We fit out apartment blocks, and pails of coating compound still go by hand from the site hoist to the rooms.
We want a self-driving forklift that carries small pallets across unfinished floors, with nobody on board.

1. Quantity: 20 machines a year.
2. Load: 300 kg, centred on our plastic pallet. The pallet is 465 mm deep, 770 mm wide and 125 mm high. Its two fork pockets are each 215 mm wide and 95 mm high, with 130 mm between them.
3. Work: take pallets from the floor and set them on the floor. From arrival to pallet down, 30 s at most.
4. Passage: openings 1.0 m wide and 2.35 m high. With its load it may take up 1.2 m of the hoist's length. It must turn in a corridor 1.6 m wide, and shift sideways to line up along a wall.
5. Own mass: 1,200 kg at most, for the hoist and the slabs.
6. Travel: 0.8 m/s on the level, ramps of 5 per cent, and floors that are out by 20 mm over 300 mm.
7. Stability: with the load at its furthest out on a level floor, at least twice the tipping moment must be held, also with the power off.
8. People: they work all round it. ISO 3691-4 applies. It must notice a person lying on the floor, and be stopped by hand and by radio.
9. Site: wet cement dust, and rain blown in through open walls.
10. Energy: four hours between charges. One worker must be able to change batteries by hand, at 20 kg each or less.
11. Cost: about EUR 60,000 to build.
12. Maker: a steel fabricator with a small machine shop. There is no money for moulds, dies or casting patterns. The mill travels 800 mm, and a finished frame can't be machined.

# The design

## What the numbers ask for

The specification mass is 900 kg, but adding up the assemblies gives an estimate nearer 1,011 kg. I use 1,311 kg loaded for strength and drives, and 900 kg for tipping, so each case has the worse figure.

The pallet is 770 mm wide and the opening 1.0 m, so little can stand beside the load. The hoist length and the corridor rule out a load carried far ahead of the wheels.

## Where the load rides, and on what

| Question | Chosen | Set aside, and why |
|---|---|---|
| Load in travel | mast draws it in over the deck | forks fixed ahead: 1,484 mm long with a pallet, against 1,200. Legs beside the pallet: 770 + 2 × 116 for wheels = 1,002 mm, before any gap |
| Sideways motion | Mecanum wheels, one motor each | four steered drive wheels: eight motors and four slewing bearings |
| Wheel count | six, at 290 mm pitch | four at the outer axles: about 490 kg on each front wheel, on rollers rated 500 kg |
| Uneven floor | front and middle wheels on bogies that lock | rigid axles let a wheel hang over a hollow. Bogies that are always free leave no margin against tipping |
| Lift | hydraulic ram with chains | a ball screw with 755 mm of travel, open to grit |
| Reach bed | dowelled and screwed | a bed welded into the 880 mm deck would need facing on an 800 mm mill |

## Standing still with 300 kg out in front

The bogies pivot at x = 145 mm from the middle axle. With the load out, the centre of mass is at (1,011 × −17 + 300 × 698) / 1,311 = 147 mm, right over the pivots. Free bogies would pitch, so a hydraulic strut locks each one. Its valve shuts without current.

The machine then stands on its front axle. Its own centre of mass is estimated 307 mm behind that axle, which gives 900 × 0.307 = 276 kg m. The load at full reach applies 300 × 0.412 = 124 kg m. The ratio is 2.2.

If a front wheel carries 4.8 kN alone, the bogie moment is 4.8 × 145 = 696 N m. The strut acts on an 82 mm lever, so it sees 8.5 kN against its rated 20 kN.

Each rear wheel has its own arm, held level by a polyurethane spring preloaded to 6.36 kN. That is 6.36 × 88 / 168 = 3.3 kN at the wheel, above the 2.9 kN estimated there in loaded travel, so the body rides level while the spring is new. Losing 13 per cent of the preload to creep would end that, so creep must be measured and the spring preloaded further if need be.

## Wheels, axles and cross shafts

Each wheel has eight bought 48 × 82 mm rollers between two bent plates. Its axle runs in two 30207 bearings. The contact point wanders 29 mm to either side. At the inner end of the 30 mm wheel seat, 4.8 kN then acts on 69 mm, and a side thrust of 1.1 kN, at peak torque, on 107.5 mm: 450 N m / 2,640 mm³ = 170 MPa. The axle turns under this load, and its shoulder there is drawn with a sharp corner. It needs an undercut with a radius, and a fatigue sum with that notch, before release.

Two 40 mm cross shafts carry bogies and arms. Half the loaded machine is 6.4 kN; with a quarter more, for bumps and off-centre contact, it is 8 kN, 161 mm outside the web. That gives 1,290 N m / 6,283 mm³ = 205 MPa, so I take hardened shafting.

## Reach and lift

The sled runs on two size 30 rails and travels 472 mm back. From the load alone, each front block carries about 4.5 kN. Motor and screw lie under lids.

A 40 mm ram moves half as far as the carriage, through two leaf chains rated 22 kN. At the relief setting each chain pulls 3.1 kN. Four combined rollers guide the carriage; the load puts 2,943 × 308.5 / 183 / 2 = 2.5 kN on each.

The forks are 80 × 25 mm S355. At the plate each has 1,472 N × 256 mm / 8,333 mm³ = 45 MPa, or 90 if one carries everything.

| Axis | Needed | Given |
|---|---|---|
| Each wheel | 18 N m up 5 per cent, 37 while starting there at 0.8 m/s² (rolling resistance taken as 3 per cent) | 40 N m, peak 120 |
| Reach | about 0.2 kN for 541 kg at 2 degrees, plus friction | 1.4 kN, peak 4.3 |
| Lift | 396 kg, 3.9 kN, 62 bar | 5.0 kN at 80 bar |

## Made by a fabricator, twenty a year

The cost aim and the ban on tooling point the same way: cut plate, sawn bar, turned parts, and bought drives and hydraulics. The counterweight is seven cut plates, not a casting.

| Pieces | Material | Process and what it asks |
|---|---|---|
| Chassis, pedestal, deck, cabinet | S235 | laser, plasma or saw; bent, welded; no machining afterwards |
| Bogies, rear arms | S355 | plasma-cut; the eyes are milled |
| Pivot bosses | S355 | turned; bored through after welding |
| Mast plates, carriage plate, forks | S355 | laser, plasma or sawn; the mast's walls and back are welded to rolled channels |
| Rail beams, risers | S235 | sawn bar, at most 760 mm long, milled |
| Roller plates | S355 | laser-cut, lugs bent, then drilled |
| Bearing housings, sheaves | C45 | turned, main seats in one chucking |
| Pivot bushes | phosphor bronze | turned |
| Wheel covers | DC01 | spun |
| Tank shell | DC01 | rolled, seam-welded |
| Lids, ledges | aluminium | laser-cut; the ledges' rebates are milled |

The chassis can't be bored once welded. So its webs are bored first, and welded on last, lined up on two dummy shafts.

Bought parts include gearmotors, rollers, bearings, rails, ball screw, struts, ram, power pack, batteries, sensors and controllers.

## Keeping oil and cables out of trouble

The power pack sits on the mast's head, so no oil line crosses the reach. Its hose passes the head in a sweep of R90. Only electric conduits arch from the cabinet to the moving mast. Front wheel and strut cables go down a duct in the pedestal; the others enter through holes in the chassis plate. Each has a free loop for its arm's swing.

## Seeing people

Four safety sensors look down and outward from under the deck. The lowered carriage hides the front one, so two more sit in the carriage plate's foot and one at each fork tip. They stop lowering and travel.

## Assembly and service

Weld and coat the chassis; fit arms with their struts, then shafts and wheels; bolt on the deck; shim the bed level. Fit drive, counterweight, rails and sled. The mast is built aside, slid in and bolted to the sled, and the carriage plate with its forks follows. Batteries, electrics and guards come last.

With the mast out, ten screws free the mesh guard on one side, and four more the battery cover. Four pillars under it clamp the battery; once they are unscrewed and its three plugs pulled, it lifts out there. Oil goes in through a plugged hole in the roof.

## Check against the brief

| Target | Verdict |
|---|---|
| 300 kg on the given pallet | not shown yet: starting uphill puts about 480 kg on one rear roller, rated 500. Its maker must confirm that with shocks, or the wheels need stronger rollers. The axle's undercut and fatigue sum are open too; roller life to be tested |
| Pallets from and to the floor | met: in work the fork tops go down to 70 mm, below the pockets' roof at 95 |
| Pallet down in 30 s | met: about 17 s, with the last 120 mm at 20 mm/s |
| Opening 1.0 × 2.35 m | met: 878 × 2,101 mm |
| Loaded length 1.2 m | met: 1,012 mm |
| Turn in 1.6 m | met: 1.29 m loaded, 1.45 m empty with the mast half out |
| Sideways motion | met, by the six wheel speeds |
| Mass 1,200 kg | met: 900 specified, about 1,011 estimated; to be weighed |
| 0.8 m/s, 5 per cent | met: 0.96 m/s; torque as above |
| 20 mm over 300 mm | to be tested; bogies allow 50 mm between wheels, and rear arms drop 27 |
| Twice the tipping moment | 2.2 by estimate; to be tested |
| ISO 3691-4, person on the floor | to be tested |
| Stop by hand and radio | met: one radio receiver; two buttons at the rear and one on each side, 105 mm behind the deck's front edge on the left and 180 mm on the right |
| Dust and rain | to be tested |
| Four hours | to be tested; 3.07 kWh allows 770 W on average |
| Battery change by hand, 20 kg | met: 14 kg each; a side guard must come off first |
| EUR 60,000 | not costed: quotes and shop hours are still to be added up; served by cut plate, bought drives and no moulds or castings |
| 20 a year, within the maker's limits | met; the longest milled piece is 769 mm |

Some weak spots stay open. One roller carries a whole wheel, and 500 kg is a high rating for its size. There is no bumper: a risk assessment to ISO 3691-4 must show that the sensors suffice, or one must be added. The mesh guard's front edge is free, and a person leaning on the mesh could push it into the 8 mm gap beside the pallet; the side sensors therefore stop the reach, but the edge still needs a stiff upright, which isn't in the model yet. Stability depends on both struts, so each valve and stroke is monitored before the mast passes half reach.

The right side has its own stop button, just behind the isolator. With only the left one and the two at the rear, a person on the right would have to go round the machine to stop it. The safety controller has no socket free, so the right button is wired in series with the left one. The front has none of its own: from there the side buttons are reached round the corners, 0.64 and 0.71 m behind the pallet's front edge when the load is out. The same assessment must settle whether the mast needs a button too.

design.py (build123d, millimetres) builds the pieces and their assembly, and ends with product, the parts list, where each made piece names the folder of its shop programs. Its other words: bodies: what moves as one, the first standing still; joins: how the copies of a body hold; joints: a tree, each at 0 in the pose drawn; stops: copies that meet at the end of a range; loops: pins that close a linkage; couples: gears, screws, belts and cables; followers: pushed along until they touch; rolls: how it runs on the floor; springs: their two ends; cables: drawn only; order: each copy with the way it comes from, and how far; show: about six seconds of the product at work; along: threaded on before the wire is fixed; bends: pressed aside as the other moves; carries: the load of its use; yearly: how many are made in a year; spec: the ratings, loads, sizes and flows of such a product; drives: what moves each axis; tools: tool points with their payload; unit: two parts of one bought reducer or screw. Part 1 of 6:

FILE: design.py
"""Self-driving reach forklift for building sites, on six Mecanum wheels. x points to the forks; the right side is -y."""

import math

from build123d import *


# ---------------------------------------------------------------- sizes

# Mecanum wheel; z runs outward along the axle from the wheel's middle
WHEEL_D, WHEEL_PITCH, WHEEL_Y = 215, 290, 381
AXLE_Z = WHEEL_D / 2
ROLLERS, ROLLER_SLANT, ROLLER_D, ROLLER_L, ROLLER_END_D, ROLLER_EDGE_R = 8, 45, 48, 82, 39, 4
ROLLER_R = (WHEEL_D - ROLLER_D) / 2
SLEEVE_D, SLEEVE_L = 16, 86
STAR_T, STAR_Z, STAR_CORE_D, STAR_ARM = 10, 43, 120, (-1.5, 6)  # roller plate: thickness, inner face, core, edges of an arm
STAR_ROOT, STAR_KNEE = (45, -35), (76, -22)  # where an arm's back starts, and where it turns to pass the die that bends the next lug
LUG_W, LUG_END_R, LUG_NOSE, LUG_BEND_R, LUG_THROAT_R, LUG_HOLE = 26, 10, 4, 10, 7.5, 8.5
HUB_D, HUB_SPIGOT_D, HUB_SPIGOT, HUB_RECESS_D, HUB_FACE_Z, HUB_BORE = 104, 100, 2, 90, 38, 30
COVER_T, COVER_HOLE = 2, 30.2
COVER_DISH = [(0, 40), (39, 40), (48, 56), (63, 56), (69, 58), (101.5, 58)]  # outer face: radius, height
COVER_BLEND = 5
WASHER_D, WASHER_T = 58, 8
KEY_W, KEY_H, KEY_SEAT, KEY_SEAT_W, KEY_GROOVE = 8, 7, 4, 7.97, 3.3  # DIN 6885, tight in the axle (P9)
WHEEL_KEY_L, TAIL_KEY_L, TAIL_KEY_Z = 56, 28, -161

# Axle cartridge and gearmotor, in the wheel's frame
CONE_BORE, CUP_D, TAPER_T, CONE_W, CUP_W = 35, 72, 18.25, 17, 15  # tapered roller bearing 30207
CUP_Z, SPACER_L, SPACER_BORE = -75, 22, 62
CAGE_PROUD, CAGE_ROOM_D, CAGE_ROOM = 2, 67, 4  # the cage stands out past the cup, and the abutments are relieved for it
CONE_Z = (CUP_Z + TAPER_T - CUP_W, CUP_Z - SPACER_L - CUP_W - TAPER_T)
COLLAR_D, SEAL_D, SEAL_W = 45, 62, 8  # shaft seal 45 x 62 x 8
AXLE_THREAD_END, AXLE_TAIL_D, AXLE_END = -141, 25, -178
CONE_SEAT_D, WHEEL_RELIEF, THREAD_RELIEF, THREAD_RELIEF_Z = 35.02, (34.4, 2), (32.6, 3), -128  # m5 seat; reliefs as diameter and width
HOUSING_D, JOURNAL_D, HOUSING_END, HOUSING_PCD = 128, 96, -142, 112
GEAR_FLANGE_T, GEAR_SIDE, GEAR_END, MOTOR_SIDE, MOTOR_END, BRAKE_D, BRAKE_END = 12, 116, -235, 108, -325, 92, -370
MOTOR_PLUG, PLUG_L = (0, 70, -345), 60
SHIELD_L, SHIELD_SEAM, SHIELD_PCD, SHIELD_SCREWS = 14, 1, 106, 8  # the motor's end shields, and the ring of screw heads on the inner one
GEAR_RATIO, MOTOR_RATED, MOTOR_PEAK, MOTOR_RPM, EFFICIENCY = 35, 1.27, 3.8, 3000, 0.9  # 400 W servo motor

# Suspension
PIVOT_Z, BOGIE_X, REAR_PIVOT_X, SHAFT_D, SHAFT_L = 255, 145, -122, 40, 688
ARM_T, ARM_Y, ARM_TOP_R, EYE_HALF, BOGIE_SHOULDER, ARM_SHOULDER, ARCH_TOP, ARCH_R = 20, 320, 43, 98, 53, 32, 207, 18
CAP_GAP, CAP_EAR, CAP_R, CAP_SCREW_X = 1, 40, 64, 78
CAP_SPOT_D, CAP_SPOT = 18, 1
BOSS_D, BOSS_SPIGOT_D, BOSS_L, BOSS_BORE = 64, 60, 97, 46
BUSH_L, BUSH_FLANGE_D, BUSH_FLANGE_T, BUSH_PRESS, BUSH_PLAY, END_PLAY = 25, 56, 3, 0.08, 0.16, 0.2  # pressing in takes half the play
NIPPLE_Z = 33
CLAMP_D, CLAMP_W, CLAMP_SCREW_X = 70, 18, 27
HORN_X, SWING = (40, 54), 10  # the horns of rockers and lock levers stop on the chassis plate
ROCKER_T, ROCKER_DEPTH, ROCKER_HOLE, ROCKER_Y = 50, 25, 18, 251.5
SPRING_X, SPRING_D, SPRING_BORE, SPRING_L = -88, 50, 17, 88
PLUNGER_HEAD, PLUNGER_PAD_D, PLUNGER_CROWN, STEM_D, STEM_L, STEM_THREAD, PLUNGER_STROKE = 8, 20, 3.5, 16, 137, 40, 17
STRUT_TOP, STRUT_FOOT, STRUT_Y = (52, 275), (117, 78), 248  # the pins of a lock strut, as x and z
STRUT_D, STRUT_L, STRUT_ROD_D, STRUT_VALVE, STRUT_SENSOR = 50, 145, 20, (0, 85, 110), (0, 85, 135)  # the sockets of its coil, and of its valve switch and stroke sensor
CLEVIS_W, CLEVIS_R, CLEVIS_THROAT, PIN_D, PIN_L, PIN_PLAY, PIN_ACCESS_D = 50, 18, 26, 16, 40, 0.05, 30  # shoulder screw ISO 7379
LEVER_T, LEVER_EYE_R = 20, 20

# Chassis and pedestal
CHASSIS_L, CHASSIS_W, CHASSIS_R, CHASSIS_T, CHASSIS_TOP = 470, 590, 25, 12, 315
CHASSIS_UNDER = CHASSIS_TOP - CHASSIS_T
HEADROOM = CHASSIS_UNDER - PIVOT_Z
SIDE_L, SIDE_T, SIDE_Y, SIDE_BOTTOM, SIDE_NOTCH, TIE_D = 450, 10, 293, 212, 68, 35
WEB_T, WEB_Y = 15, ARM_Y - BOSS_L - BUSH_FLANGE_T - END_PLAY
CHASSIS_CABLE_HOLES, CHASSIS_CABLE_D = [(-180, -45), (-180, 45)], 56
GUSSET_T, GUSSET_FOOT, GUSSET_TIP, SLOT_Z, SLOT_END = 10, 315, 540, (361, 418), 292
DRUM_D, DRUM_WALL, DRUM_TOP, LID_T = 190, 6, 366, 6
NECK_D, NECK_WALL, DUCT_D, DUCT_WALL, DUCT_HOLE = 140, 5, 110, 5, 84
FLANGE_SIDE, FLANGE_T, FLANGE_BAND = 776, 15, 118
DECK_SCREWS = [(x, y) for x in (-300, -100, 100, 300) for y in (-262, 262)]

# Deck
DECK_FRONT, DECK_REAR, DECK_HALF, DECK_UNDER, DECK_TOP, DECK_R = 400, -480, 400, 490, 670, 40
SKIRT_T, BACK_T, FLOOR_T, SHELF_T, SHELF_Y = 4, 10, 8, 6, 282
FLOOR_TOP = DECK_UNDER + FLANGE_T + FLOOR_T
LEDGE_T, LEDGE_Y, LEDGE_SCREWS = 12, (330, 395), (-320, -100, 120, 340)
REBATE_Y, REBATE_DEPTH = 370, 7  # the tabs and screws of the guard lie below the face that carries the pallet
CONDUIT_D, TWIN_X, TWIN_Y, TWIN_PITCH, TWIN_CLAMP, SHELF_NOTCH = 14, (-130, 230), 305, 22, (20, 44, 22), (-290, -160, 327)  # two conduits hang under the left shelf
ISOLATOR_AT, ISOLATOR_D, ISOLATOR_HOLE, ISOLATOR_SCREW_R = (295, 611), 54, 40, 30
SIDE_STOP_X = {1: 295, -1: 220}  # the right stop button stands behind the isolator
FLOOR_CABLE_HOLES, FLOOR_CABLE_D, SCANNER_CABLE_HOLE = [(-425, -362), (-425, 362)], 44, (364, 120)
WEIGHTS, WEIGHT_T, WEIGHT_W, WEIGHT_H, WEIGHT_BOLT_Y, WEIGHT_BOLT_Z, WEIGHT_HOLE_D = 7, 12, 660, 380, 130, 590, 18
WEIGHT_NOTCH, WEIGHT_THROAT = (110, 115), (290, 250)  # width, and height over the floor, of the gaps for the ball screw and the glands
WEIGHT_FACE = DECK_REAR + BACK_T + WEIGHTS * WEIGHT_T
BATTERY_X, BATTERY_Y, BATTERY_L, BATTERY_W, BATTERY_H = -108, 114, 380, 136, 132  # they lie behind the sled when the mast is out
BATTERY_NOOK, BATTERY_FOOT, BATTERY_POST_L, BATTERY_POST_Z, BATTERY_GRIP = 20, 5, 28, 100, (110, 70, 30)
BATTERY_LANES = (-320, -306)  # their leads drop behind them
SCANNER_X, SCANNER_Y, SCANNER_SIZE, SCANNER_FOOT, SCANNER_DROP, SCANNER_SPACER_W = 328, 325, (52, 116, 22), 5, 30, 50
SIDE_CABLE_HOLES = [(-110, side * SCANNER_Y) for side in (-1, 1)]
TOW_EYE_Z = 590

# Reach: size 30 profile rails and a 25 x 5 ball screw
RAIL_Y, RAIL_X, RAIL_L, RAIL_W, RAIL_H, RAIL_PITCH, RAIL_HOLES = 215, 8, 760, 28, 26, 80, 10
RISER_X, RISER_W, RISER_H, RISER_L, BED_SCREW_Y, BED_SHIM_T = (-349, 190), 45, 44, 544, 255, 1  # the bed is two beams on two risers, levelled on four shims
BEAM_W, BEAM_H, BEAM_SHOULDER, BEAM_SCREW_X, BEAM_DOWEL_X, BEAM_CABLE_X, DUCT_CABLE_X = 40, 55, 4, -8, 12, (-310, 336), 120
BED_Z = FLOOR_TOP + BED_SHIM_T + RISER_H
RAIL_Z = BED_Z + BEAM_H
RAIL_SINK_D, RAIL_SINK, RAIL_PLUG_T = 14, 12, 3.5
BLOCK_L, BLOCK_W, BLOCK_TOP, BLOCK_GAP, BLOCK_PITCH, BLOCK_THREAD, BLOCK_X = 97, 60, 45, 6, 40, 12, (160, 335)
SLED_X, SLED_W, SLED_T, SLED_SEAT_W, SLED_SEAT, SLED_SINK_D = (86, 392), 550, 15, 80, 1, 14
SLED_TOP = RAIL_Z + BLOCK_TOP + SLED_T - SLED_SEAT
REACH = (WEIGHT_FACE - SLED_X[0], DECK_FRONT - SKIRT_T - SLED_X[1])
SCREW_D, SCREW_LEAD, SCREW_JOURNAL_D, SCREW_END_D, SCREW_TAIL_X = 25, 5, 17, 14, -400
SUPPORT_W, SUPPORT_HALF, SUPPORT_AXIS, SUPPORT_FOOT, SUPPORT_PITCH = 86, 32, 38, 15, (26, 68)  # one housing holds the fixed bearing and the motor in line
SCREW_Z = BED_Z + SUPPORT_AXIS
FIXED_X, FIXED_L, SUPPORT_NUT_L = 155, 35, 13
NUT_X, NUT_D, NUT_L, NUT_FLANGE_D, NUT_FLANGE_T, NUT_PCD, NUT_NIPPLE_R = 88, 40, 41, 62, 10, 51, 19.5
NUT_BRACKET_T, NUT_BRACKET_W, NUT_BRACKET_HALF, NUT_NECK_W, BRACKET_SCREW_PITCH = 40, 70, 32, 20, 22
COUPLING_X, COUPLING_D, COUPLING_L = 186, 34, 34
MOTOR_X, MOTOR_WALL, SERVO_SIDE, SERVO_L, SERVO_PILOT, SERVO_PCD, SERVO_SHAFT_L, SERVO_FLANGE_T = 236, 10, 60, 124, 50, 70, 30, 7
HATCH_X, DECK_LID_X, DECK_LID_HALF, DECK_LID_T, LID_SLOT_W, LID_SLOT_END = (-374, 83), (84, 394), 183, 3, 32, 138
PILLARS, PILLAR_H, PILLAR_STUD = [(x, y) for x in (96, 382) for y in (-165, 165)], 135, 7
DECK_LID_Z = FLOOR_TOP + PILLAR_H
SLOT_SEAL_W, SLOT_SEAL_T, SLOT_SEAL_END = 60, 2, 155
DOWEL_L, DOWEL_PRESS, DOWEL_PLAY, DOWEL_SLOT, SLED_DOWEL_DEPTH = 20, 0.02, 0.03, 1, 8

# Cabinet and guard
CABINET_FRONT, CABINET_T, CABINET_BEND_R, CABINET_LIP, ROOF_Z, ROOF_T, ROOF_R = -375, 3, 4, 45, 2035, 5, 30
SLED_GATE = (570, 6)
LIP_X, DOOR_T, DOOR_DEPTH, DOOR_BEND_R, DOOR_HALF, DOOR_Z, DOOR_SWING = -476, 2, 20, 2, 366, (680, 2025), 110
HINGE_AT, HINGE_Z, KNUCKLE_D, KNUCKLE_L, HINGE_PIN_D, LEAF_T = (-505, 380), (800, 1350, 1900), 14, 28, 6, 5
FRAME_LEAF_SCREWS, DOOR_LEAF_SCREWS = [(2, -40), (2, 40)], [(-36, -18), (-36, 18)]  # y and z from the hinge's middle
LATCH_Y, LATCH_Z, LATCH_REACH, LATCH_SPINDLE_D, LATCH_SQUARE, CAM_T = -332, (960, 1750), 36, 12, 8, 3
LOOM_Y, LOOM_Z, LOOM_SAG, LOOM_PITCH, LOOM_RING = (170, 295), (1382, 1720), 230, 6.5, (42, 34, 8)  # the door's leads hang in a loop from the door to the mounting plate
GASKET_T, GASKET_GAP, GASKET_W, GASKET_GRIP = 7, 5, 8, 10  # the seal stands off the door's rim, free and squeezed
SILL_T, SILL_H = 6, 25
FOAM_Z, FOAM_T = 680, 10  # foam closes the cabinet's bottom round the counterweight
VENT_AT, FAN_AT, FAN_SIDE, FAN_PITCH, FILTER_SIDE, FILTER_T = (0, 835), (80, 1962), 80, 71.5, 86, 14  # the fan blows in, so that no dust is drawn through gaps
PANEL_HOLE, LOCK_NUT_T = 22.5, 5
DOOR_FITTINGS = {"Stop button": [(-270, 1490), (270, 1490)], "Reset button": [(190, 1490)], "Brake release": [(110, 1490)], "Beacon": [(170, 1980)], "Horn": [(260, 1980)],
                 "Antenna": [(-290, 1980), (-90, 1980)], "Charging socket": [(0, 1110)]}
FRONT_BEACON_AT, BEACON_ROOM_D = (-300, 1745), 36  # on the cabinet's wall, it shines forward past the mast
GLANDS = [(-72, 875), (-26, 875), (70, 800), (116, 800), (-72, 790), (-26, 790), (116, 865)]
WIRE_D, MESH_PITCH, MESH_BAYS, MESH_ROWS, MESH_FIRST_ROW = 4, 53, 14, 25, 43
TAB_L, TAB_W, TAB_T, TAB_HOLE, TAB_WIRES, TAB_BAYS, TAB_ROWS = 173, 26, 3, 17, 4, (2, 7, 12), (4, 9, 14, 19)
NAME_X, NAME_Z, NAME_T = (-472, -263), (885, 1927), 3
MOUNT_T, MOUNT_HALF, MOUNT_Z, MOUNT_GAP, MOUNT_SCREWS = 5, 350, (910, 1925), 9, [(y, z) for y in (-335, 335) for z in (930, 1420, 1905)]
MOUNT_FACE = CABINET_FRONT - CABINET_T - MOUNT_GAP - MOUNT_T
EAR, EAR_T = 14, 3  # the mounting ears of bought controls
CONTROLS = {  # width, height, depth, sockets below, sockets above, places (y, z)
    "Fuse box": (72, 80, 44, 1, 3, [(-276, 1010)]),
    "Contactor": (66, 70, 54, 2, 2, [(-176, 1010), (-80, 1010), (76, 1010), (-265, 1835)]),
    "Precharge unit": (30, 60, 34, 1, 2, [(-2, 1010)]),
    "Distribution block": (190, 70, 44, 4, 6, [(235, 1010)]),
    "Servo drive": (126, 180, 50, 3, 4, [(-240, 1265), (-80, 1265), (80, 1265), (240, 1265)]),
    "Converter": (150, 96, 44, 6, 3, [(-230, 1590)]),
    "Safety controller": (240, 96, 54, 15, 14, [(4, 1590)]),
    "Computer": (220, 110, 54, 5, 5, [(-70, 1835)]),
    "Inertial unit": (46, 46, 26, 1, 0, [(110, 1805)]),
    "Stop receiver": (90, 80, 40, 1, 1, [(230, 1835)]),
    "Junction box": (70, 60, 34, 1, 4, []),
}
JUNCTION_AT = (205, 1040)  # on the mast
CABLE_LEVELS, CABLE_LANE_Y = (905, 1110, 1440, 1705, 1950), 340  # the gaps between the rows of controls, and the lanes beside them
DECK_LANES = [(MOUNT_FACE - 11 - 18 * k, y, d) for y, sizes in ((381, (12, 12, 12, 10)), (367, (6, 6, 6, 6)), (353, (6,))) for k, d in enumerate(sizes)]  # cables that go down through the foam
RING_Y, RING_Z, RING_W, RING_H, RING_T, RING_SCREW = 360, (1080, 1400, 1660), 62, 76, 3, -39  # they hold the bundles in the lanes
BOARD_L, BOARD_W, BOARD_T, BOARD_AT, BOARD_LIFT = 140, 90, 1.6, (220, 1590), 7
BOARD_HOLES = [(x, y) for x in (-65, 0, 65) for y in (-40, 40)]
BOARD_PLUGS = {"valve": (-50, -1), "pump": (-34, -1), "pressure": (-16, -1), "mast": (21, -1), "reach": (46, -1),
               "fan": (-50, 1), "horn": (-34, 1), "beacon": (-18, 1), "bus": (22, 1), "supply": (39, 1), "enable": (53, 1)}  # x, and the lower or upper edge
LIDAR_X, LIDAR_SIDE, LIDAR_GASKET_T, REACH_ENCODER_AT = -428, 82, 1.5, (235, 772)
SENSOR_CABLE_D = 18
WIRE_EYE_R, WIRE_EYE_OUT, WIRE_EYE_Z = 7, 12, 1664  # the draw wires clip into eye bolts

# Mast
MAST_FRONT, MAST_REAR, MAST_HALF, MAST_T, MAST_TOP = 400, 290, 265, 10, 1730
CHANNEL_H, CHANNEL_FLANGE, CHANNEL_WEB, CHANNEL_W = 86.5, 36, 7, 63  # rolled mast channel Standard 0 NbV, for combined rollers 4.054
CROWN_REAR, CROWN_Z, CROWN_R = 273, 1605, (25, 12)
HEAD_Z, HEAD_T, HEAD_SCREW_X = 1705, 20, (315, 375)
FOOT_REAR, FOOT_T, TONGUE_W, TONGUE_FRONT = 195, 20, 114, 390
FOOT_SCREWS = [(225, y) for y in (-80, 80, -235, 235)]
MAST_WINDOWS, MAST_WINDOW_W = [(760, 960), (1120, 1600)], 280
ROD_D, BARREL_D, BARREL_Z, RAM_FOOT, RAM_SCREW_Y, EYE_D, EYE_W = 40, 60, 1098, (70, 110, 12), 40, 50, 50
SHEAVE_Z, SHEAVE_Y, SHEAVE_D, SHEAVE_TREAD_D, SHEAVE_W, SHEAVE_RIM, CHAIN_T = 1600, 75, 90, 65, 26, 4, 12
BALL_BORE, BALL_D, BALL_W, BALL_SEAT_D = 25, 52, 15, 51.98  # ball bearing 6205 in an N7 seat
CLIP_T, CLIP_GROOVE_D, CLIP_GROOVE_W = 2, 55, 2.15  # circlip DIN 472
BRACKET_L, BRACKET_H, BRACKET_DEPTH, BRACKET_PITCH = 64, 40, 25, 40  # chain bracket
ANCHOR_L, ANCHOR_HEAD, ANCHOR_RISE = 90, 32, 22  # anchor bolt M12: shank, head, and how far it is set above its bracket
FIXED_ANCHOR_Z, MOVING_ANCHOR_Z = 962, 1445
PULLEY_Y, PULLEY_L, PULLEY_HUB_D, PULLEY_GROOVE, PULLEY_RIM, SPACER_D, CAMERA_CABLE_D = 37, 36, 52, 7, 2.5, 32, 6
CLEAT_Z, CLEAT_SCREW_Y, CLEAT_H = (1085, 1515), 47, 20  # the clamps of the carriage's two cables on mast and yoke

# Power pack
TANK_X, TANK_Z, TANK_D, TANK_T, TANK_Y, TANK_END_L, TANK_END_R = 328, 1902, 190, 2, (-340, 80), 24, 10
TANK_RING_T, TANK_SPIGOT_D, TANK_PCD = 18, 120, 164
FILLER_Y, FILLER_D, FILLER_HOLE, FILLER_H, FILLER_SPIGOT = -295, 34, 28, 7, 3
TANK_PORTS, TANK_SEAM = {"Breather cap": 0, "Level glass": 70, "Drain plug": 180}, 135  # degrees from the top toward the rear; oil to the glass is 7 litres
ROOF_FILLER_D = 70  # over the cap when the mast is out, for fingers and a funnel
PACK_FLANGE_T, MANIFOLD_SIDE, MANIFOLD_L, PUMP_MOTOR_D, PUMP_MOTOR_L = 12, 110, 66, 114, 150
PACK_Y = TANK_Y[1] + PACK_FLANGE_T + MANIFOLD_L / 2
STAND, STAND_SCREW_X = (70, 50, 4), 17
SADDLE_Y, SADDLE_T, SADDLE_W = -40, 10, 70
STRAP_Y, STRAP_W, STRAP_T, STRAP_BOLT = 50, 20, 1, (-10, 75)
PORT_THREAD = (13.2, 1.337, 12)  # G1/4: diameter, pitch and length
ELBOW_DROP, ELBOW_OUT, ELBOW_R, FERRULE_D, FERRULE_L = 57, 56, 20, 18, 32
HOSE_D, HOSE_R, HOSE_AT, HOSE_CLEAT, HOSE_CLEAT_H = 14, 90, (321, -118), (-104, 1060), 22  # hose EN 857 2SC DN6, which may be bent to R75
RAM_PORT, SADDLE_HOLE = (-25, -30, 24), (10, -122, 30)
HOSE_HOLE, HOSE_HOLE_D, WIRE_HOLE_D = (322, -113), 32, 10

# Carriage
YOKE_X, YOKE_T, YOKE_Z, CHEEK_Y, CHEEK_T, CHEEK_REAR, CHEEK_Z = 402, 20, (1377, 1700), 150, 15, 306, (1402, 1680)
RAM_X = (MAST_REAR + MAST_T + YOKE_X) / 2
GUIDE_X, GUIDE_Z = MAST_REAR + MAST_T + CHANNEL_H / 2, (1437, 1620)
GUIDE_D, GUIDE_W, GUIDE_H, GUIDE_NOSE, STUB_D, STUB_L = 62.5, 20, 30.5, 2.5, 30, 7  # combined roller bearing 4.054
POST_D, POST_L, POST_SPIGOT_D, POST_SPIGOT, POST_THREAD, SHIM_T = 58, 51.2, 45, 15, 30, 1  # the shims set the side play
YOKE_GAPS = (23, 43, 99, 1495)  # room for the carriage's cables, and for a spanner at the anchor nuts
LIFT = (SLED_TOP - CHEEK_Z[0], HEAD_Z - CHEEK_Z[1])
LIFT_WORK, LIFT_LIMITS = (-715, 15), (-723, 20)  # the work ends at 20 mm/s, short of the limit switches, and these trip short of the stops
DOG_Z, DOG_H, DOG_W, DOG_T, DOG_PITCH = 1530, 40, 25, 30, 20  # the switches read a dog on the left cheek
SWITCH_Z, SWITCH_GAP, SWITCH_SLOT = (DOG_Z - DOG_H / 2 + LIFT_LIMITS[0], DOG_Z + DOG_H / 2 + LIFT_LIMITS[1]), 2, (32.5, 12.5)  # they are set in slots, 10 each way
PLATE_T, PLATE_HALF, PLATE_NECK, PLATE_Z, PLATE_SHOULDER_Z, PLATE_NECK_Z = 20, 295, 150, (742, 1700), 1275, 1415
WINDOW_W, WINDOW_Z, WINDOW_R = 240, (840, 1265), 25
PLATE_SCREWS = [(y, z) for y in (-80, 0, 80) for z in (1586, 1680)]
FORK_Y, FORK_W, FORK_T, FORK_L, FORK_TOP, FORK_TIP_R = 237, 80, 25, 500, 785, 15  # their outer edges hold the pallet within 3 of the middle
FORK_BEVEL_L, FORK_BEVEL, FORK_TAPER = 45, 10, (150, 35)  # the tips find the pockets, and the tapers centre the pallet
CAMERA_SCREW_Y = 55
HEEL_Y, HEEL_Z, HEEL_GAP, HEEL_WAY = 115, 770, (87, 55), (22, 20)  # two scanners are sunk in the plate's foot and look through the pallet's pockets; their gaps, and the ways of their plugs
TIP_X, TIP_SIZE, TIP_SCREWS_X = 453, (22, 16, 16), (434, 446)  # a sensor on each fork's inner edge, just behind the tip
FORK_GROOVE, FORK_GROOVE_X, TIP_HOLE_Y, TIP_HOLE_D = 6, (60, 400), 182, 12  # the way of its lead
FORK_UNIT_Z, FORK_UNIT_SIZE = 945, (26, 110, 20)  # in the window, against its left edge
PLATE_X = YOKE_X + YOKE_T

# Load
PALLET_X, PALLET_L, PALLET_W, PALLET_H, PALLET_DECK, PALLET_FEET = 698, 465, 770, 125, 30, (105, 130)
PAIL_D, PAIL_H, PAILS = 274, 210, [(784, -247), (581, -60), (780, 132)]
PAIL_TURNS, HANDLE_Z, HANDLE_SLOPE = [(-55, 20, -20), (25, 15, 10)], 152, 38
PAYLOAD = 300

# Fasteners
PITCH = {3: 0.5, 4: 0.7, 5: 0.8, 6: 1, 8: 1.25, 10: 1.5, 12: 1.75, 16: 2}
CLEAR = {3: 3.4, 4: 4.5, 5: 5.5, 6: 6.6, 8: 9, 10: 11, 12: 13.5, 16: 17.5}
CAP_HEAD = {3: (5.5, 2.5), 4: (7, 3), 5: (8.5, 4), 6: (10, 5), 8: (13, 6), 10: (16, 8), 12: (18, 10), 16: (24, 14)}  # head, key
CLINCH_D = {3: 4.2, 4: 5.4, 6: 8.7}
WELD_GAP, PLASMA_GAP, LEAD_IN = 0.4, 2, 0.5  # steel is MAG welded
AXLE_NOSE_THREAD, HOUSING_THREAD, CAP_THREAD, BEAM_THREAD, RISER_THREAD, BRACKET_THREAD = 22, 16, 23, 16, 18, 14  # depths of blind threads
HEAD_THREAD, ENCODER_THREAD, SHEAVE_SHAFT_THREAD, TANK_THREAD, CAMERA_THREAD = 18, 7, 21, 10, 10
BED_THREAD, PILLAR_THREAD, NUT_THREAD, TIP_THREAD = 20, 12, 13, 8

X, Y, Z = Vector(1, 0, 0), Vector(0, 1, 0), Vector(0, 0, 1)
UP = (Align.CENTER, Align.CENTER, Align.MIN)
DOWN = (Align.CENTER, Align.CENTER, Align.MAX)
SIDES = {"right": -1, "left": 1}


# ---------------------------------------------------------------- features


def sin(degrees):
    return math.sin(math.radians(degrees))


def cos(degrees):
    return math.cos(math.radians(degrees))


def circle_of(pcd, count=4, start=45):
    return [(pcd / 2 * cos(start + 360 * k / count), pcd / 2 * sin(start + 360 * k / count)) for k in range(count)]


def corners(length, width, x=0, y=0):
    return [(x + i * length / 2, y + j * width / 2) for i in (-1, 1) for j in (-1, 1)]


def touching(point, radius, turn):
    """Where a line from the point touches the circle about the origin."""
    angle = math.atan2(point[1], point[0]) + turn * math.acos(radius / math.hypot(*point))
    return radius * math.cos(angle), radius * math.sin(angle)


def panel(x0, x1, y0, y1, radius=0, mode=Mode.ADD):
    """A rectangle of the open sketch, by its edges."""
    with Locations(((x0 + x1) / 2, (y0 + y1) / 2)):
        RectangleRounded(x1 - x0, y1 - y0, radius, mode=mode) if radius else Rectangle(x1 - x0, y1 - y0, mode=mode)


def shape(points, mode=Mode.ADD):
    """A polygon of the open sketch."""
    area = sum(a[0] * b[1] - a[1] * b[0] for a, b in zip(points, points[1:] + points[:1]))
    Polygon(*(points if area > 0 else points[::-1]), align=None, mode=mode)


def round_off(sketch, points, radius):
    fillet([min(sketch.vertices(), key=lambda v: math.dist((v.X, v.Y), p)) for p in points], radius)


def holes(points, d):
    """Round holes in the open sketch."""
    with Locations(*points):
        Circle(d / 2, mode=Mode.SUBTRACT)


def block(x0, x1, y0, y1, z0, z1, mode=Mode.ADD):
    with Locations(((x0 + x1) / 2, (y0 + y1) / 2, z0)):
        Box(x1 - x0, y1 - y0, z1 - z0, align=UP, mode=mode)


def boss(points, way, d, length, mode=Mode.ADD):
    """Cylinders that run from the points along the way."""
    with Locations(*[Plane(p, z_dir=way) for p in points]):
        Cylinder(d / 2, length, align=UP, mode=mode)


def bore(points, way, d, depth):
    boss(points, way, d, depth, Mode.SUBTRACT)


def tapped(points, way, size, depth):
    """Blind tapped holes; the core hole goes three pitches deeper."""
    bore(points, way, size, depth)
    bore(points, way, round(size - PITCH[size] + 0.01, 1), depth + 3 * PITCH[size])


def reamed(points, way, d, depth):
    """Blind holes for dowels; the drill goes deeper than the reamer."""
    bore(points, way, d, depth)
    bore(points, way, round(d) - 0.2, depth + 2)


def countersunk(points, way, size, depth):
    """Holes for ISO 10642 heads."""
    bore(points, way, CLEAR[size], depth)
    with Locations(*[Plane(p, z_dir=way) for p in points]):
        Cone(1.12 * size, size / 2, 0.62 * size, align=UP, mode=Mode.SUBTRACT)


def lead_in(points, way, d):
    """Chamfers the mouths of bores."""
    with Locations(*[Plane(p, z_dir=way) for p in points]):
        Cone(d / 2 + LEAD_IN, d / 2, LEAD_IN, align=UP, mode=Mode.SUBTRACT)


def on(points, z):
    return [(x, y, z) for x, y in points]


def half_section(points):
    """The half section of a round piece, as radius and height."""
    with BuildSketch(Plane.XZ) as section:
        shape(points)
    return section.sketch


def ring_section(bore_d, outer_d, z0, z1, edge=0):
    r0, r1 = bore_d / 2, outer_d / 2
    if not edge:
        return half_section([(r0, z0), (r1, z0), (r1, z1), (r0, z1)])
    return half_section([(r0 + edge, z0), (r1 - edge, z0), (r1, z0 + edge), (r1, z1 - edge), (r1 - edge, z1), (r0 + edge, z1), (r0, z1 - edge), (r0, z0 + edge)])


def folded_section(points, thickness, radius, plane=Plane.XY):
    """The section of a bent sheet whose middle line runs through the points; radius is the inner one."""
    with BuildSketch(plane) as section:
        with BuildLine():
            FilletPolyline(*points, radius=radius + thickness / 2)
        trace(line_width=thickness)
    return section.sketch


def thread(d, pitch, start, end, male=False):
    return {"male": male, "d": d, "pitch": pitch, "from": list(start), "to": list(end)}


def threads(points, way, size, depth):
    return [thread(size, PITCH[size], p, Vector(p) + way * depth) for p in points]


# ---------------------------------------------------------------- wheel

LUG_CORNER = SLEEVE_L / 2 / cos(ROLLER_SLANT) - STAR_Z  # where the inner faces of plate and lug meet
LUG_SETBACK = LUG_BEND_R * math.tan(math.radians(ROLLER_SLANT / 2))
LUG_STRAIGHT = (STAR_Z - SLEEVE_L / 2 * sin(ROLLER_SLANT)) / sin(ROLLER_SLANT) - LUG_SETBACK  # from the bend to the hole


def make_wheel_hub():
    """Each roller plate takes two fillet welds of leg 4, all round: one behind it at the shoulder, one in its bore on the spigot's end."""
    rim, r, seat = STAR_Z + HUB_SPIGOT, HUB_BORE / 2, HUB_SPIGOT_D / 2
    half = [(r, HUB_FACE_Z - 1), (r + 1, HUB_FACE_Z), (HUB_RECESS_D / 2, HUB_FACE_Z), (HUB_RECESS_D / 2, rim), (seat - LEAD_IN, rim), (seat, rim - LEAD_IN), (seat, STAR_Z), (HUB_D / 2, STAR_Z)]
    with BuildPart() as hub:
        revolve(half_section(half + [(x, -z) for x, z in reversed(half)]), Axis.Z)
        block(0, r + KEY_GROOVE, -KEY_W / 2, KEY_W / 2, -rim, rim, Mode.SUBTRACT)
    return hub.part


def star_outline(hand):
    """The flat middle of a roller plate, up to the bends of its lugs."""
    knee = STAR_KNEE[0], hand * STAR_KNEE[1]
    with BuildSketch() as arm:
        shape([(STAR_ROOT[0], hand * STAR_ROOT[1]), knee, (ROLLER_R + LUG_W / 2, hand * STAR_ARM[0]), (ROLLER_R + LUG_W / 2, hand * (LUG_CORNER - LUG_SETBACK)),
               (ROLLER_R - LUG_W / 2, hand * (LUG_CORNER - LUG_SETBACK)), (ROLLER_R - LUG_W / 2, hand * STAR_ARM[1]), (STAR_ROOT[0], hand * STAR_ARM[1])])
        round_off(arm, [knee, (ROLLER_R + LUG_W / 2, hand * STAR_ARM[0])], 8)
        round_off(arm, [(ROLLER_R - LUG_W / 2, hand * STAR_ARM[1])], LUG_THROAT_R)
    with BuildSketch() as star:
        Circle(STAR_CORE_D / 2)
        with PolarLocations(0, ROLLERS):
            add(arm.sketch)
        fillet([v for v in star.vertices() if math.isclose(math.hypot(v.X, v.Y), STAR_CORE_D / 2, abs_tol=0.01)], 3)
        holes([(0, 0)], HUB_SPIGOT_D + WELD_GAP)
    return star.sketch


def lug_outline():
    """A lug beyond its bend; it narrows to stay clear of the floor, and its nose lies on the die."""
    length = LUG_STRAIGHT + LUG_NOSE
    x, y = touching((-length, LUG_W / 2), LUG_END_R, -1)
    with BuildSketch() as outline:
        with BuildLine():
            Polyline((length + x, y), (0, LUG_W / 2), (0, -LUG_W / 2), (length + x, -y))
            ThreePointArc((length + x, -y), (length + LUG_END_R, 0), (length + x, y))
        make_face()
    return outline.sketch


def make_roller_plate(hand):
    """The inner face lies on z = 0; the lugs are bent down, square to the rollers."""
    start = LUG_CORNER - LUG_SETBACK
    bend_axis = Axis((0, hand * start, -LUG_BEND_R), (-hand, 0, 0))
    lug_plane = Plane((ROLLER_R, hand * (start + LUG_BEND_R * sin(ROLLER_SLANT)), -LUG_BEND_R * (1 - cos(ROLLER_SLANT))), x_dir=(0, hand * cos(ROLLER_SLANT), -sin(ROLLER_SLANT)),
                      z_dir=(0, hand * sin(ROLLER_SLANT), cos(ROLLER_SLANT)))
    with BuildPart() as lug:
        with BuildSketch(Plane((ROLLER_R, hand * start, STAR_T / 2), x_dir=X, z_dir=Y)):
            Rectangle(LUG_W, STAR_T)
        revolve(axis=bend_axis, revolution_arc=ROLLER_SLANT)
        with BuildSketch(lug_plane):
            add(lug_outline())
            holes([(LUG_STRAIGHT, 0)], LUG_HOLE)
        extrude(amount=STAR_T)
    with BuildPart() as plate:
        extrude(star_outline(hand), STAR_T)
        with PolarLocations(0, ROLLERS):
            add(lug.part)
    return plate.part


def make_roller_plate_right():
    return make_roller_plate(1)


def make_roller_plate_left():
    return make_roller_plate(-1)


def cover_face():
    """The dished face of a wheel cover, from its middle hole to its rim."""
    with BuildLine() as line:
        FilletPolyline((COVER_HOLE / 2, COVER_DISH[0][1]), *COVER_DISH[1:], radius=COVER_BLEND)
    return line.wire()


def make_wheel_cover():
    with BuildPart() as cover:
        with BuildSketch(Plane.XZ):
            with BuildLine():
                add(cover_face().offset_2d(COVER_T, side=Side.RIGHT, closed=True))
            make_face()
        revolve(axis=Axis.Z)
    return cover.part


def make_wheel_washer():
    r, hole, sink = WASHER_D / 2, CLEAR[10] / 2, 1.12 * 10
    with BuildPart() as washer:
        revolve(half_section([(hole, 0), (r, 0), (r, WASHER_T - 2), (r - 2, WASHER_T), (sink, WASHER_T), (hole, WASHER_T - sink + hole)]), Axis.Z)
    return washer.part


AXLE_NOSE = HUB_FACE_Z + 1
AXLE_KEYS = [(HUB_BORE - 0.04, 0, WHEEL_KEY_L), (AXLE_TAIL_D - 0.04, TAIL_KEY_Z, TAIL_KEY_L)]  # seat, middle, length


def relief(z, d, width):
    return [(d / 2, z), (d / 2, z - width)]


def make_axle():
    seat, tail = AXLE_KEYS[0][0] / 2, AXLE_KEYS[1][0] / 2
    collar, ground, cone, back = COLLAR_D / 2, CONE_SEAT_D / 2, CONE_BORE / 2, -HUB_FACE_Z - COVER_T
    with BuildPart() as axle:
        revolve(half_section([(0, AXLE_NOSE), (seat - 0.5, AXLE_NOSE), (seat, AXLE_NOSE - 0.5), (seat, back), (collar - 1, back), (collar, back - 2), (collar, CONE_Z[0]),
                              *relief(CONE_Z[0], *WHEEL_RELIEF), (ground, CONE_Z[0] - WHEEL_RELIEF[1]), (ground, THREAD_RELIEF_Z), *relief(THREAD_RELIEF_Z, *THREAD_RELIEF),
                              (cone, THREAD_RELIEF_Z - THREAD_RELIEF[1]), (cone, AXLE_THREAD_END + 1), (cone - 1, AXLE_THREAD_END),
                              (tail, AXLE_THREAD_END), (tail, AXLE_END + 1), (tail - 1, AXLE_END), (0, AXLE_END)]), Axis.Z)
        for d, z, length in AXLE_KEYS:
            with BuildSketch(Plane((round(d) / 2 - KEY_SEAT, 0, z), x_dir=Z, z_dir=X)):
                SlotOverall(length, KEY_SEAT_W)
            extrude(amount=KEY_H, mode=Mode.SUBTRACT)
        tapped([(0, 0, AXLE_NOSE)], -Z, 10, AXLE_NOSE_THREAD)
    return axle.part


HOUSING_FACE = ARM_Y - WHEEL_Y


def make_bearing_housing():
    r, journal, cup, room, seal, step = HOUSING_D / 2, JOURNAL_D / 2, CUP_D / 2, CAGE_ROOM_D / 2, SEAL_D / 2, HOUSING_FACE - ARM_T
    with BuildPart() as housing:
        revolve(half_section([(seal + 1, HOUSING_FACE), (journal - 1, HOUSING_FACE), (journal, HOUSING_FACE - 1), (journal, step), (r - 1, step), (r, step - 1), (r, HOUSING_END + 1), (r - 1, HOUSING_END),
                              (cup + 1, HOUSING_END), (cup, HOUSING_END + 1), (cup, CUP_Z), (room, CUP_Z), (room, CUP_Z + CAGE_ROOM), (seal, CUP_Z + CAGE_ROOM), (seal, HOUSING_FACE - 1)]), Axis.Z)
        tapped(on(circle_of(HOUSING_PCD), HOUSING_END), Z, 8, HOUSING_THREAD)
    return housing.part


def make_cup_spacer():
    """At its nominal length; the fitter matches it, so that the gearmotor's spigot just clamps both cups"""
    with BuildPart() as spacer:
        revolve(ring_section(SPACER_BORE, CUP_D - 0.2, 0, SPACER_L), Axis.Z)
    return spacer.part


# ---------------------------------------------------------------- suspension; the arms lie about their pivots

HUB_DROP = AXLE_Z - PIVOT_Z
BOGIE_HUBS = [-BOGIE_X, WHEEL_PITCH - BOGIE_X]
REAR_HUB = -WHEEL_PITCH - REAR_PIVOT_X


def cap_screws(hubs):
    return [(hub + side * CAP_SCREW_X, HUB_DROP, ARM_T / 2) for hub in hubs for side in (-1, 1)]


def bogie_outline():
    nose, inner, arch = BOGIE_HUBS[1] + EYE_HALF, BOGIE_HUBS[1] - EYE_HALF, ARCH_TOP - PIVOT_Z - ARCH_R
    shoulder = (nose, HUB_DROP + BOGIE_SHOULDER)
    flank = touching((inner, HUB_DROP - arch), ARCH_R, 1)
    half = [touching(shoulder, ARM_TOP_R, 1), shoulder, (nose, HUB_DROP), (inner, HUB_DROP), (flank[0], flank[1] + arch)]
    with BuildSketch() as outline:
        shape(half + [(-x, y) for x, y in reversed(half)])
        Circle(ARM_TOP_R)
        round_off(outline, [shoulder, (-nose, shoulder[1])], 20)
        holes([(0, arch)], 2 * ARCH_R)
        holes([(0, 0)], BOSS_SPIGOT_D + WELD_GAP)
    return outline.sketch


def rear_arm_outline():
    shoulder, toe = (REAR_HUB - EYE_HALF, HUB_DROP + ARM_SHOULDER), (REAR_HUB + EYE_HALF, HUB_DROP)
    armpit = (-12, ARCH_TOP - PIVOT_Z)
    with BuildSketch() as outline:
        shape([touching(shoulder, ARM_TOP_R, -1), shoulder, (shoulder[0], HUB_DROP), toe, (toe[0], HUB_DROP + 10), armpit, touching(armpit, ARM_TOP_R, 1)])
        Circle(ARM_TOP_R)
        round_off(outline, [shoulder], 20)
        holes([(0, 0)], BOSS_SPIGOT_D + WELD_GAP)
    return outline.sketch


def make_swing_plate(outline, hubs):
    with BuildPart() as arm:
        extrude(outline, ARM_T)
        bore([(hub, HUB_DROP, 0) for hub in hubs], Z, JOURNAL_D, ARM_T)
        tapped(cap_screws(hubs), Y, 10, CAP_THREAD)
    return arm.part


def make_bogie():
    return make_swing_plate(bogie_outline(), BOGIE_HUBS)


def make_rear_arm():
    return make_swing_plate(rear_arm_outline(), [REAR_HUB])


def cap_outline():
    with BuildSketch() as outline:
        Circle(CAP_R)
        panel(-EYE_HALF, EYE_HALF, -CAP_GAP - CAP_EAR, 0)
        panel(-EYE_HALF, EYE_HALF, -CAP_GAP, CAP_R, mode=Mode.SUBTRACT)
        round_off(outline, [(side * EYE_HALF, -CAP_GAP - CAP_EAR) for side in (-1, 1)], 6)
        round_off(outline, [(side * math.sqrt(CAP_R**2 - (CAP_GAP + CAP_EAR) ** 2), -CAP_GAP - CAP_EAR) for side in (-1, 1)], 10)
    return outline.sketch


CAP_SEATS = [(side * CAP_SCREW_X, -CAP_GAP - CAP_EAR, ARM_T / 2) for side in (-1, 1)]


def make_clamp_cap():
    with BuildPart() as cap:
        extrude(cap_outline(), ARM_T)
        bore([(0, 0, 0)], Z, JOURNAL_D, ARM_T)
        bore(CAP_SEATS, Y, CLEAR[10], CAP_EAR)
        bore(CAP_SEATS, Y, CAP_SPOT_D, CAP_SPOT)
    return cap.part


NIPPLE_SEAT = BOSS_D / 2 - 1


def make_pivot_boss():
    r, hole, seat = BOSS_D / 2, BOSS_BORE / 2, BOSS_SPIGOT_D / 2
    with BuildPart() as part:
        revolve(half_section([(hole + 0.8, 0), (seat - 0.5, 0), (seat, 0.5), (seat, ARM_T), (r, ARM_T), (r, BOSS_L - 1), (r - 1, BOSS_L), (hole + 0.8, BOSS_L), (hole, BOSS_L - 0.8), (hole, 0.8)]), Axis.Z)
        bore([(0, 0, NIPPLE_Z)], Y, 6, r)
        block(-r, r, NIPPLE_SEAT, r, NIPPLE_Z - 5, NIPPLE_Z + 5, Mode.SUBTRACT)
    return part.part


def make_pivot_bush():
    r, hole, flange = (BOSS_BORE + BUSH_PRESS) / 2, (SHAFT_D + BUSH_PLAY) / 2, BUSH_FLANGE_D / 2
    with BuildPart() as bush:
        revolve(half_section([(hole, -BUSH_FLANGE_T), (flange, -BUSH_FLANGE_T), (flange, 0), (r, 0), (r, BUSH_L - 1), (r - 0.5, BUSH_L), (hole + 0.5, BUSH_L), (hole, BUSH_L - 0.5)]), Axis.Z)
    return bush.part


HORN = [(x, (HEADROOM - x * sin(SWING)) / cos(SWING)) for x in HORN_X]
HORNS = [(-x, y) for x, y in reversed(HORN)] + HORN
ROCKER_SEAT = HEADROOM - PLUNGER_HEAD - SPRING_L
ROCKER_HOLE_AT = (SPRING_X, ROCKER_SEAT, ROCKER_T / 2)


def make_spring_rocker():
    """It cradles the boss of a rear arm, and the spring stands on its tail."""
    tail, under, horn = SPRING_X - SPRING_D / 2, ROCKER_SEAT - ROCKER_DEPTH, HORN_X[1]
    with BuildPart() as rocker:
        with BuildSketch() as outline:
            shape([*HORNS, (horn, -BOSS_D / 2), (0, under), (tail, under), (tail, ROCKER_SEAT), (-horn, ROCKER_SEAT)])
            round_off(outline, [(-horn, ROCKER_SEAT)], 6)
            with Locations((0, WELD_GAP + BOSS_D / 2)):
                SlotCenterToCenter(BOSS_D, BOSS_D + 2 * WELD_GAP, rotation=90, mode=Mode.SUBTRACT)
        extrude(amount=ROCKER_T)
        bore([ROCKER_HOLE_AT], -Y, ROCKER_HOLE, ROCKER_DEPTH)
    return rocker.part


def make_spring_plunger():
    """Its nut draws the spring up on the bench and holds it captive; its crown carries the chassis plate."""
    r, stem, end = SPRING_D / 2, STEM_D / 2, -PLUNGER_HEAD - STEM_L
    with BuildPart() as plunger:
        revolve(half_section([(0, 0), (PLUNGER_PAD_D / 2, 0), (r, -PLUNGER_CROWN), (r, -PLUNGER_HEAD), (stem, -PLUNGER_HEAD), (stem, end + 1.5), (stem - 1.5, end), (0, end)]), Axis.Z)
    return plunger.part


LEVER_EYE = (STRUT_FOOT[0] - BOGIE_X, STRUT_FOOT[1] - PIVOT_Z)


def make_lock_lever():
    """It hangs from the boss of a bogie, and hooks back under the strut."""
    x, y = LEVER_EYE
    heel, throat, waist = (x + 48, y - LEVER_EYE_R), (x + 18, y + LEVER_EYE_R), (x + 18, y + 60)
    with BuildPart() as lever:
        with BuildSketch() as outline:
            shape([*HORNS, heel, (x, y - LEVER_EYE_R), (x, y + LEVER_EYE_R), throat, waist, (-BOSS_D / 2 - 10, -10)])
            round_off(outline, [heel], 35)
            round_off(outline, [throat], 6)
            with Locations(LEVER_EYE):
                Circle(LEVER_EYE_R)
            holes([(0, 0)], BOSS_D + WELD_GAP)
            holes([LEVER_EYE], PIN_D)
        extrude(amount=LEVER_T)
        lead_in([(*LEVER_EYE, LEVER_T)], -Z, PIN_D)
    return lever.part


def make_strut_lug():
    with BuildPart() as lug:
        with BuildSketch():
            panel(-LEVER_EYE_R, LEVER_EYE_R, 0, CHASSIS_UNDER - STRUT_TOP[1])
            Circle(LEVER_EYE_R)
            holes([(0, 0)], PIN_D)
        extrude(amount=LEVER_T)
        lead_in([(0, 0, LEVER_T)], -Z, PIN_D)
    return lug.part


def make_round_bar(d, length):
    with BuildPart() as bar:
        Cylinder(d / 2, length, align=UP)
    return bar.part


def make_pipe(d, wall, length):
    with BuildPart() as pipe:
        revolve(ring_section(d - 2 * wall, d, 0, length), Axis.Z)
    return pipe.part


def make_cross_shaft():
    with BuildPart() as shaft:
        Cylinder(SHAFT_D / 2, SHAFT_L, align=UP)
        chamfer(shaft.edges().filter_by(GeomType.CIRCLE), LEAD_IN)
    return shaft.part


# ---------------------------------------------------------------- chassis and pedestal

PIVOTS = [(REAR_PIVOT_X, 0), (BOGIE_X, 0)]
TIE_HOLE, TIE_L, DUCT_L = TIE_D + 0.5, 2 * SIDE_Y + 2, DECK_UNDER + FLANGE_T - CHASSIS_TOP - 0.5

def make_chassis_plate():
    with BuildPart() as plate:
        with BuildSketch():
            RectangleRounded(CHASSIS_L, CHASSIS_W, CHASSIS_R)
            holes([(0, 0)], DUCT_HOLE)
            holes(CHASSIS_CABLE_HOLES, CHASSIS_CABLE_D)
        extrude(amount=CHASSIS_T)
    return plate.part


def chassis_side_outline():
    top, bottom = CHASSIS_UNDER - PIVOT_Z, SIDE_BOTTOM - PIVOT_Z
    with BuildSketch() as outline:
        panel(-SIDE_L / 2, SIDE_L / 2, bottom, top)
        round_off(outline, [(side * SIDE_L / 2, bottom) for side in (-1, 1)], 30)
        holes([(0, 0)], TIE_HOLE)
    return outline.sketch


def make_chassis_side():
    with BuildPart() as side:
        with BuildSketch():
            add(chassis_side_outline())
            holes([(0, SIDE_BOTTOM - PIVOT_Z - 32)], 100)
            with Locations(*[(x, -SIDE_NOTCH / 2) for x, _ in PIVOTS]):
                SlotCenterToCenter(SIDE_NOTCH, SIDE_NOTCH, rotation=90, mode=Mode.SUBTRACT)
        extrude(amount=SIDE_T)
    return side.part


WEB_BORE = SHAFT_D + 0.2  # the webs are welded on last, on two dummy shafts
PIN_ACCESS = (STRUT_TOP[0], STRUT_TOP[1] - PIVOT_Z)


def make_chassis_web():
    with BuildPart() as web:
        extrude(chassis_side_outline(), WEB_T)
        bore(on(PIVOTS, 0), Z, WEB_BORE, WEB_T)
        lead_in(on(PIVOTS, WEB_T), -Z, WEB_BORE)
        bore([(*PIN_ACCESS, 0)], Z, PIN_ACCESS_D, WEB_T)
    return web.part


def make_cross_tie():
    return make_round_bar(TIE_D, TIE_L)


def make_gusset():
    """x runs out from the pedestal's axis, y up from the chassis plate."""
    low, high, top = (z - CHASSIS_TOP for z in (*SLOT_Z, DECK_UNDER))
    with BuildPart() as gusset:
        with BuildSketch() as outline:
            shape([(DRUM_D / 2, 0), (GUSSET_FOOT, 0), (GUSSET_TIP - 12, top - 6), (GUSSET_TIP - 12, top), (NECK_D / 2, top), (NECK_D / 2, high), (SLOT_END, high), (SLOT_END, low), (DRUM_D / 2, low)])
            round_off(outline, [(SLOT_END, high), (SLOT_END, low)], 24)
        extrude(amount=GUSSET_T)
    return gusset.part


def make_pedestal_drum():
    return make_pipe(DRUM_D, DRUM_WALL, DRUM_TOP - CHASSIS_TOP)


def make_drum_lid():
    with BuildPart() as lid:
        with BuildSketch():
            Circle(DRUM_D / 2)
            holes([(0, 0)], DUCT_D + 0.6)
        extrude(amount=LID_T)
    return lid.part


def make_pedestal_neck():
    return make_pipe(NECK_D, NECK_WALL, DECK_UNDER - SLOT_Z[1])


def make_cable_duct():
    return make_pipe(DUCT_D, DUCT_WALL, DUCT_L)


SCANNER_SCREWS = corners(SCANNER_SIZE[0] - 16, SCANNER_SIZE[1] - 16)
BED_SCREWS = [(x, side * BED_SCREW_Y) for x in RISER_X for side in (-1, 1)]
FLANGE_TAPS = [(end * SCANNER_X + x, y) for end in (-1, 1) for x, y in SCANNER_SCREWS]


def make_pedestal_flange():
    near, far = FLANGE_SIDE / 2 - FLANGE_BAND, FLANGE_SIDE / 2 - FLANGE_BAND - 45
    with BuildSketch() as end_window:
        shape([(110, -55), (near, 55 - near), (near, near - 55), (110, 55)])
        fillet(end_window.vertices(), 15)
    with BuildSketch() as side_window:
        shape([(-55, 110), (55, 110), (far - 55, far), (55 - far, far)])
        fillet(side_window.vertices(), 15)
    with BuildPart() as flange:
        with BuildSketch():
            RectangleRounded(FLANGE_SIDE, FLANGE_SIDE, DECK_R - 15)
            with PolarLocations(0, 2):
                add([end_window.sketch, side_window.sketch], mode=Mode.SUBTRACT)
            for side in (-1, 1):
                panel(-260, 260, side * SCANNER_Y - 30, side * SCANNER_Y + 30, 25, Mode.SUBTRACT)
            holes([(0, 0)], DUCT_D + PLASMA_GAP)
            holes([SCANNER_CABLE_HOLE], SENSOR_CABLE_D)
            holes(DECK_SCREWS, 12)
            holes(BED_SCREWS, 10)
            holes(FLANGE_TAPS, 5)
        extrude(amount=FLANGE_T)
    return flange.part


def make_scanner_spacer():
    """It lowers a scanner until it sees past the gussets' tips."""
    with BuildPart() as spacer:
        Box(SCANNER_SPACER_W, SCANNER_SIZE[1], SCANNER_DROP, align=UP)
        bore(on(SCANNER_SCREWS, 0), Z, CLEAR[5], SCANNER_DROP)
    return spacer.part


# ---------------------------------------------------------------- deck

DECK_INSIDE = (DECK_REAR + BACK_T, DECK_FRONT - SKIRT_T, DECK_HALF - SKIRT_T)
DECK_H = DECK_TOP - DECK_UNDER
BATTERY_SCREWS = corners(BATTERY_L - BATTERY_NOOK, BATTERY_W - BATTERY_NOOK)
HATCH_SCREWS = [(BATTERY_X + x, BATTERY_Y + y) for x, y in BATTERY_SCREWS]
FLOOR_PILLAR_TAPS = [(x, side * y) for side in (-1, 1) for x, y in HATCH_SCREWS] + PILLARS
FLOOR_SCANNER_SCREWS = [(y, side * SCANNER_Y + x) for side in (-1, 1) for x, y in SCANNER_SCREWS]
ISOLATOR_SCREWS = circle_of(2 * ISOLATOR_SCREW_R, 4, 0)


def make_deck_floor():
    rear, front, half = DECK_INSIDE
    with BuildPart() as floor:
        with BuildSketch() as outline:
            panel(rear, front, -half, half)
            round_off(outline, [(front, -half), (front, half)], DECK_R - SKIRT_T + 1)
            holes([(0, 0)], DUCT_HOLE)
            holes(FLOOR_CABLE_HOLES + SIDE_CABLE_HOLES, FLOOR_CABLE_D)
            holes([SCANNER_CABLE_HOLE], SENSOR_CABLE_D)
            holes(DECK_SCREWS, CLEAR[12])
            holes(BED_SCREWS, CLEAR[12])
            holes(FLOOR_PILLAR_TAPS, 6)
            holes(FLOOR_SCANNER_SCREWS, 5)
        extrude(amount=FLOOR_T)
    return floor.part


SKIRT_LINE = [(DECK_INSIDE[0], SKIRT_T / 2 - DECK_HALF), (DECK_FRONT - SKIRT_T / 2, SKIRT_T / 2 - DECK_HALF), (DECK_FRONT - SKIRT_T / 2, DECK_HALF - SKIRT_T / 2), (DECK_INSIDE[0], DECK_HALF - SKIRT_T / 2)]
SKIRT_TAPS = [(ISOLATOR_AT[0] + x, -DECK_HALF, ISOLATOR_AT[1] - DECK_UNDER + z) for x, z in ISOLATOR_SCREWS]
SKIRT_HOLE = (ISOLATOR_AT[0], -DECK_HALF, ISOLATOR_AT[1] - DECK_UNDER)
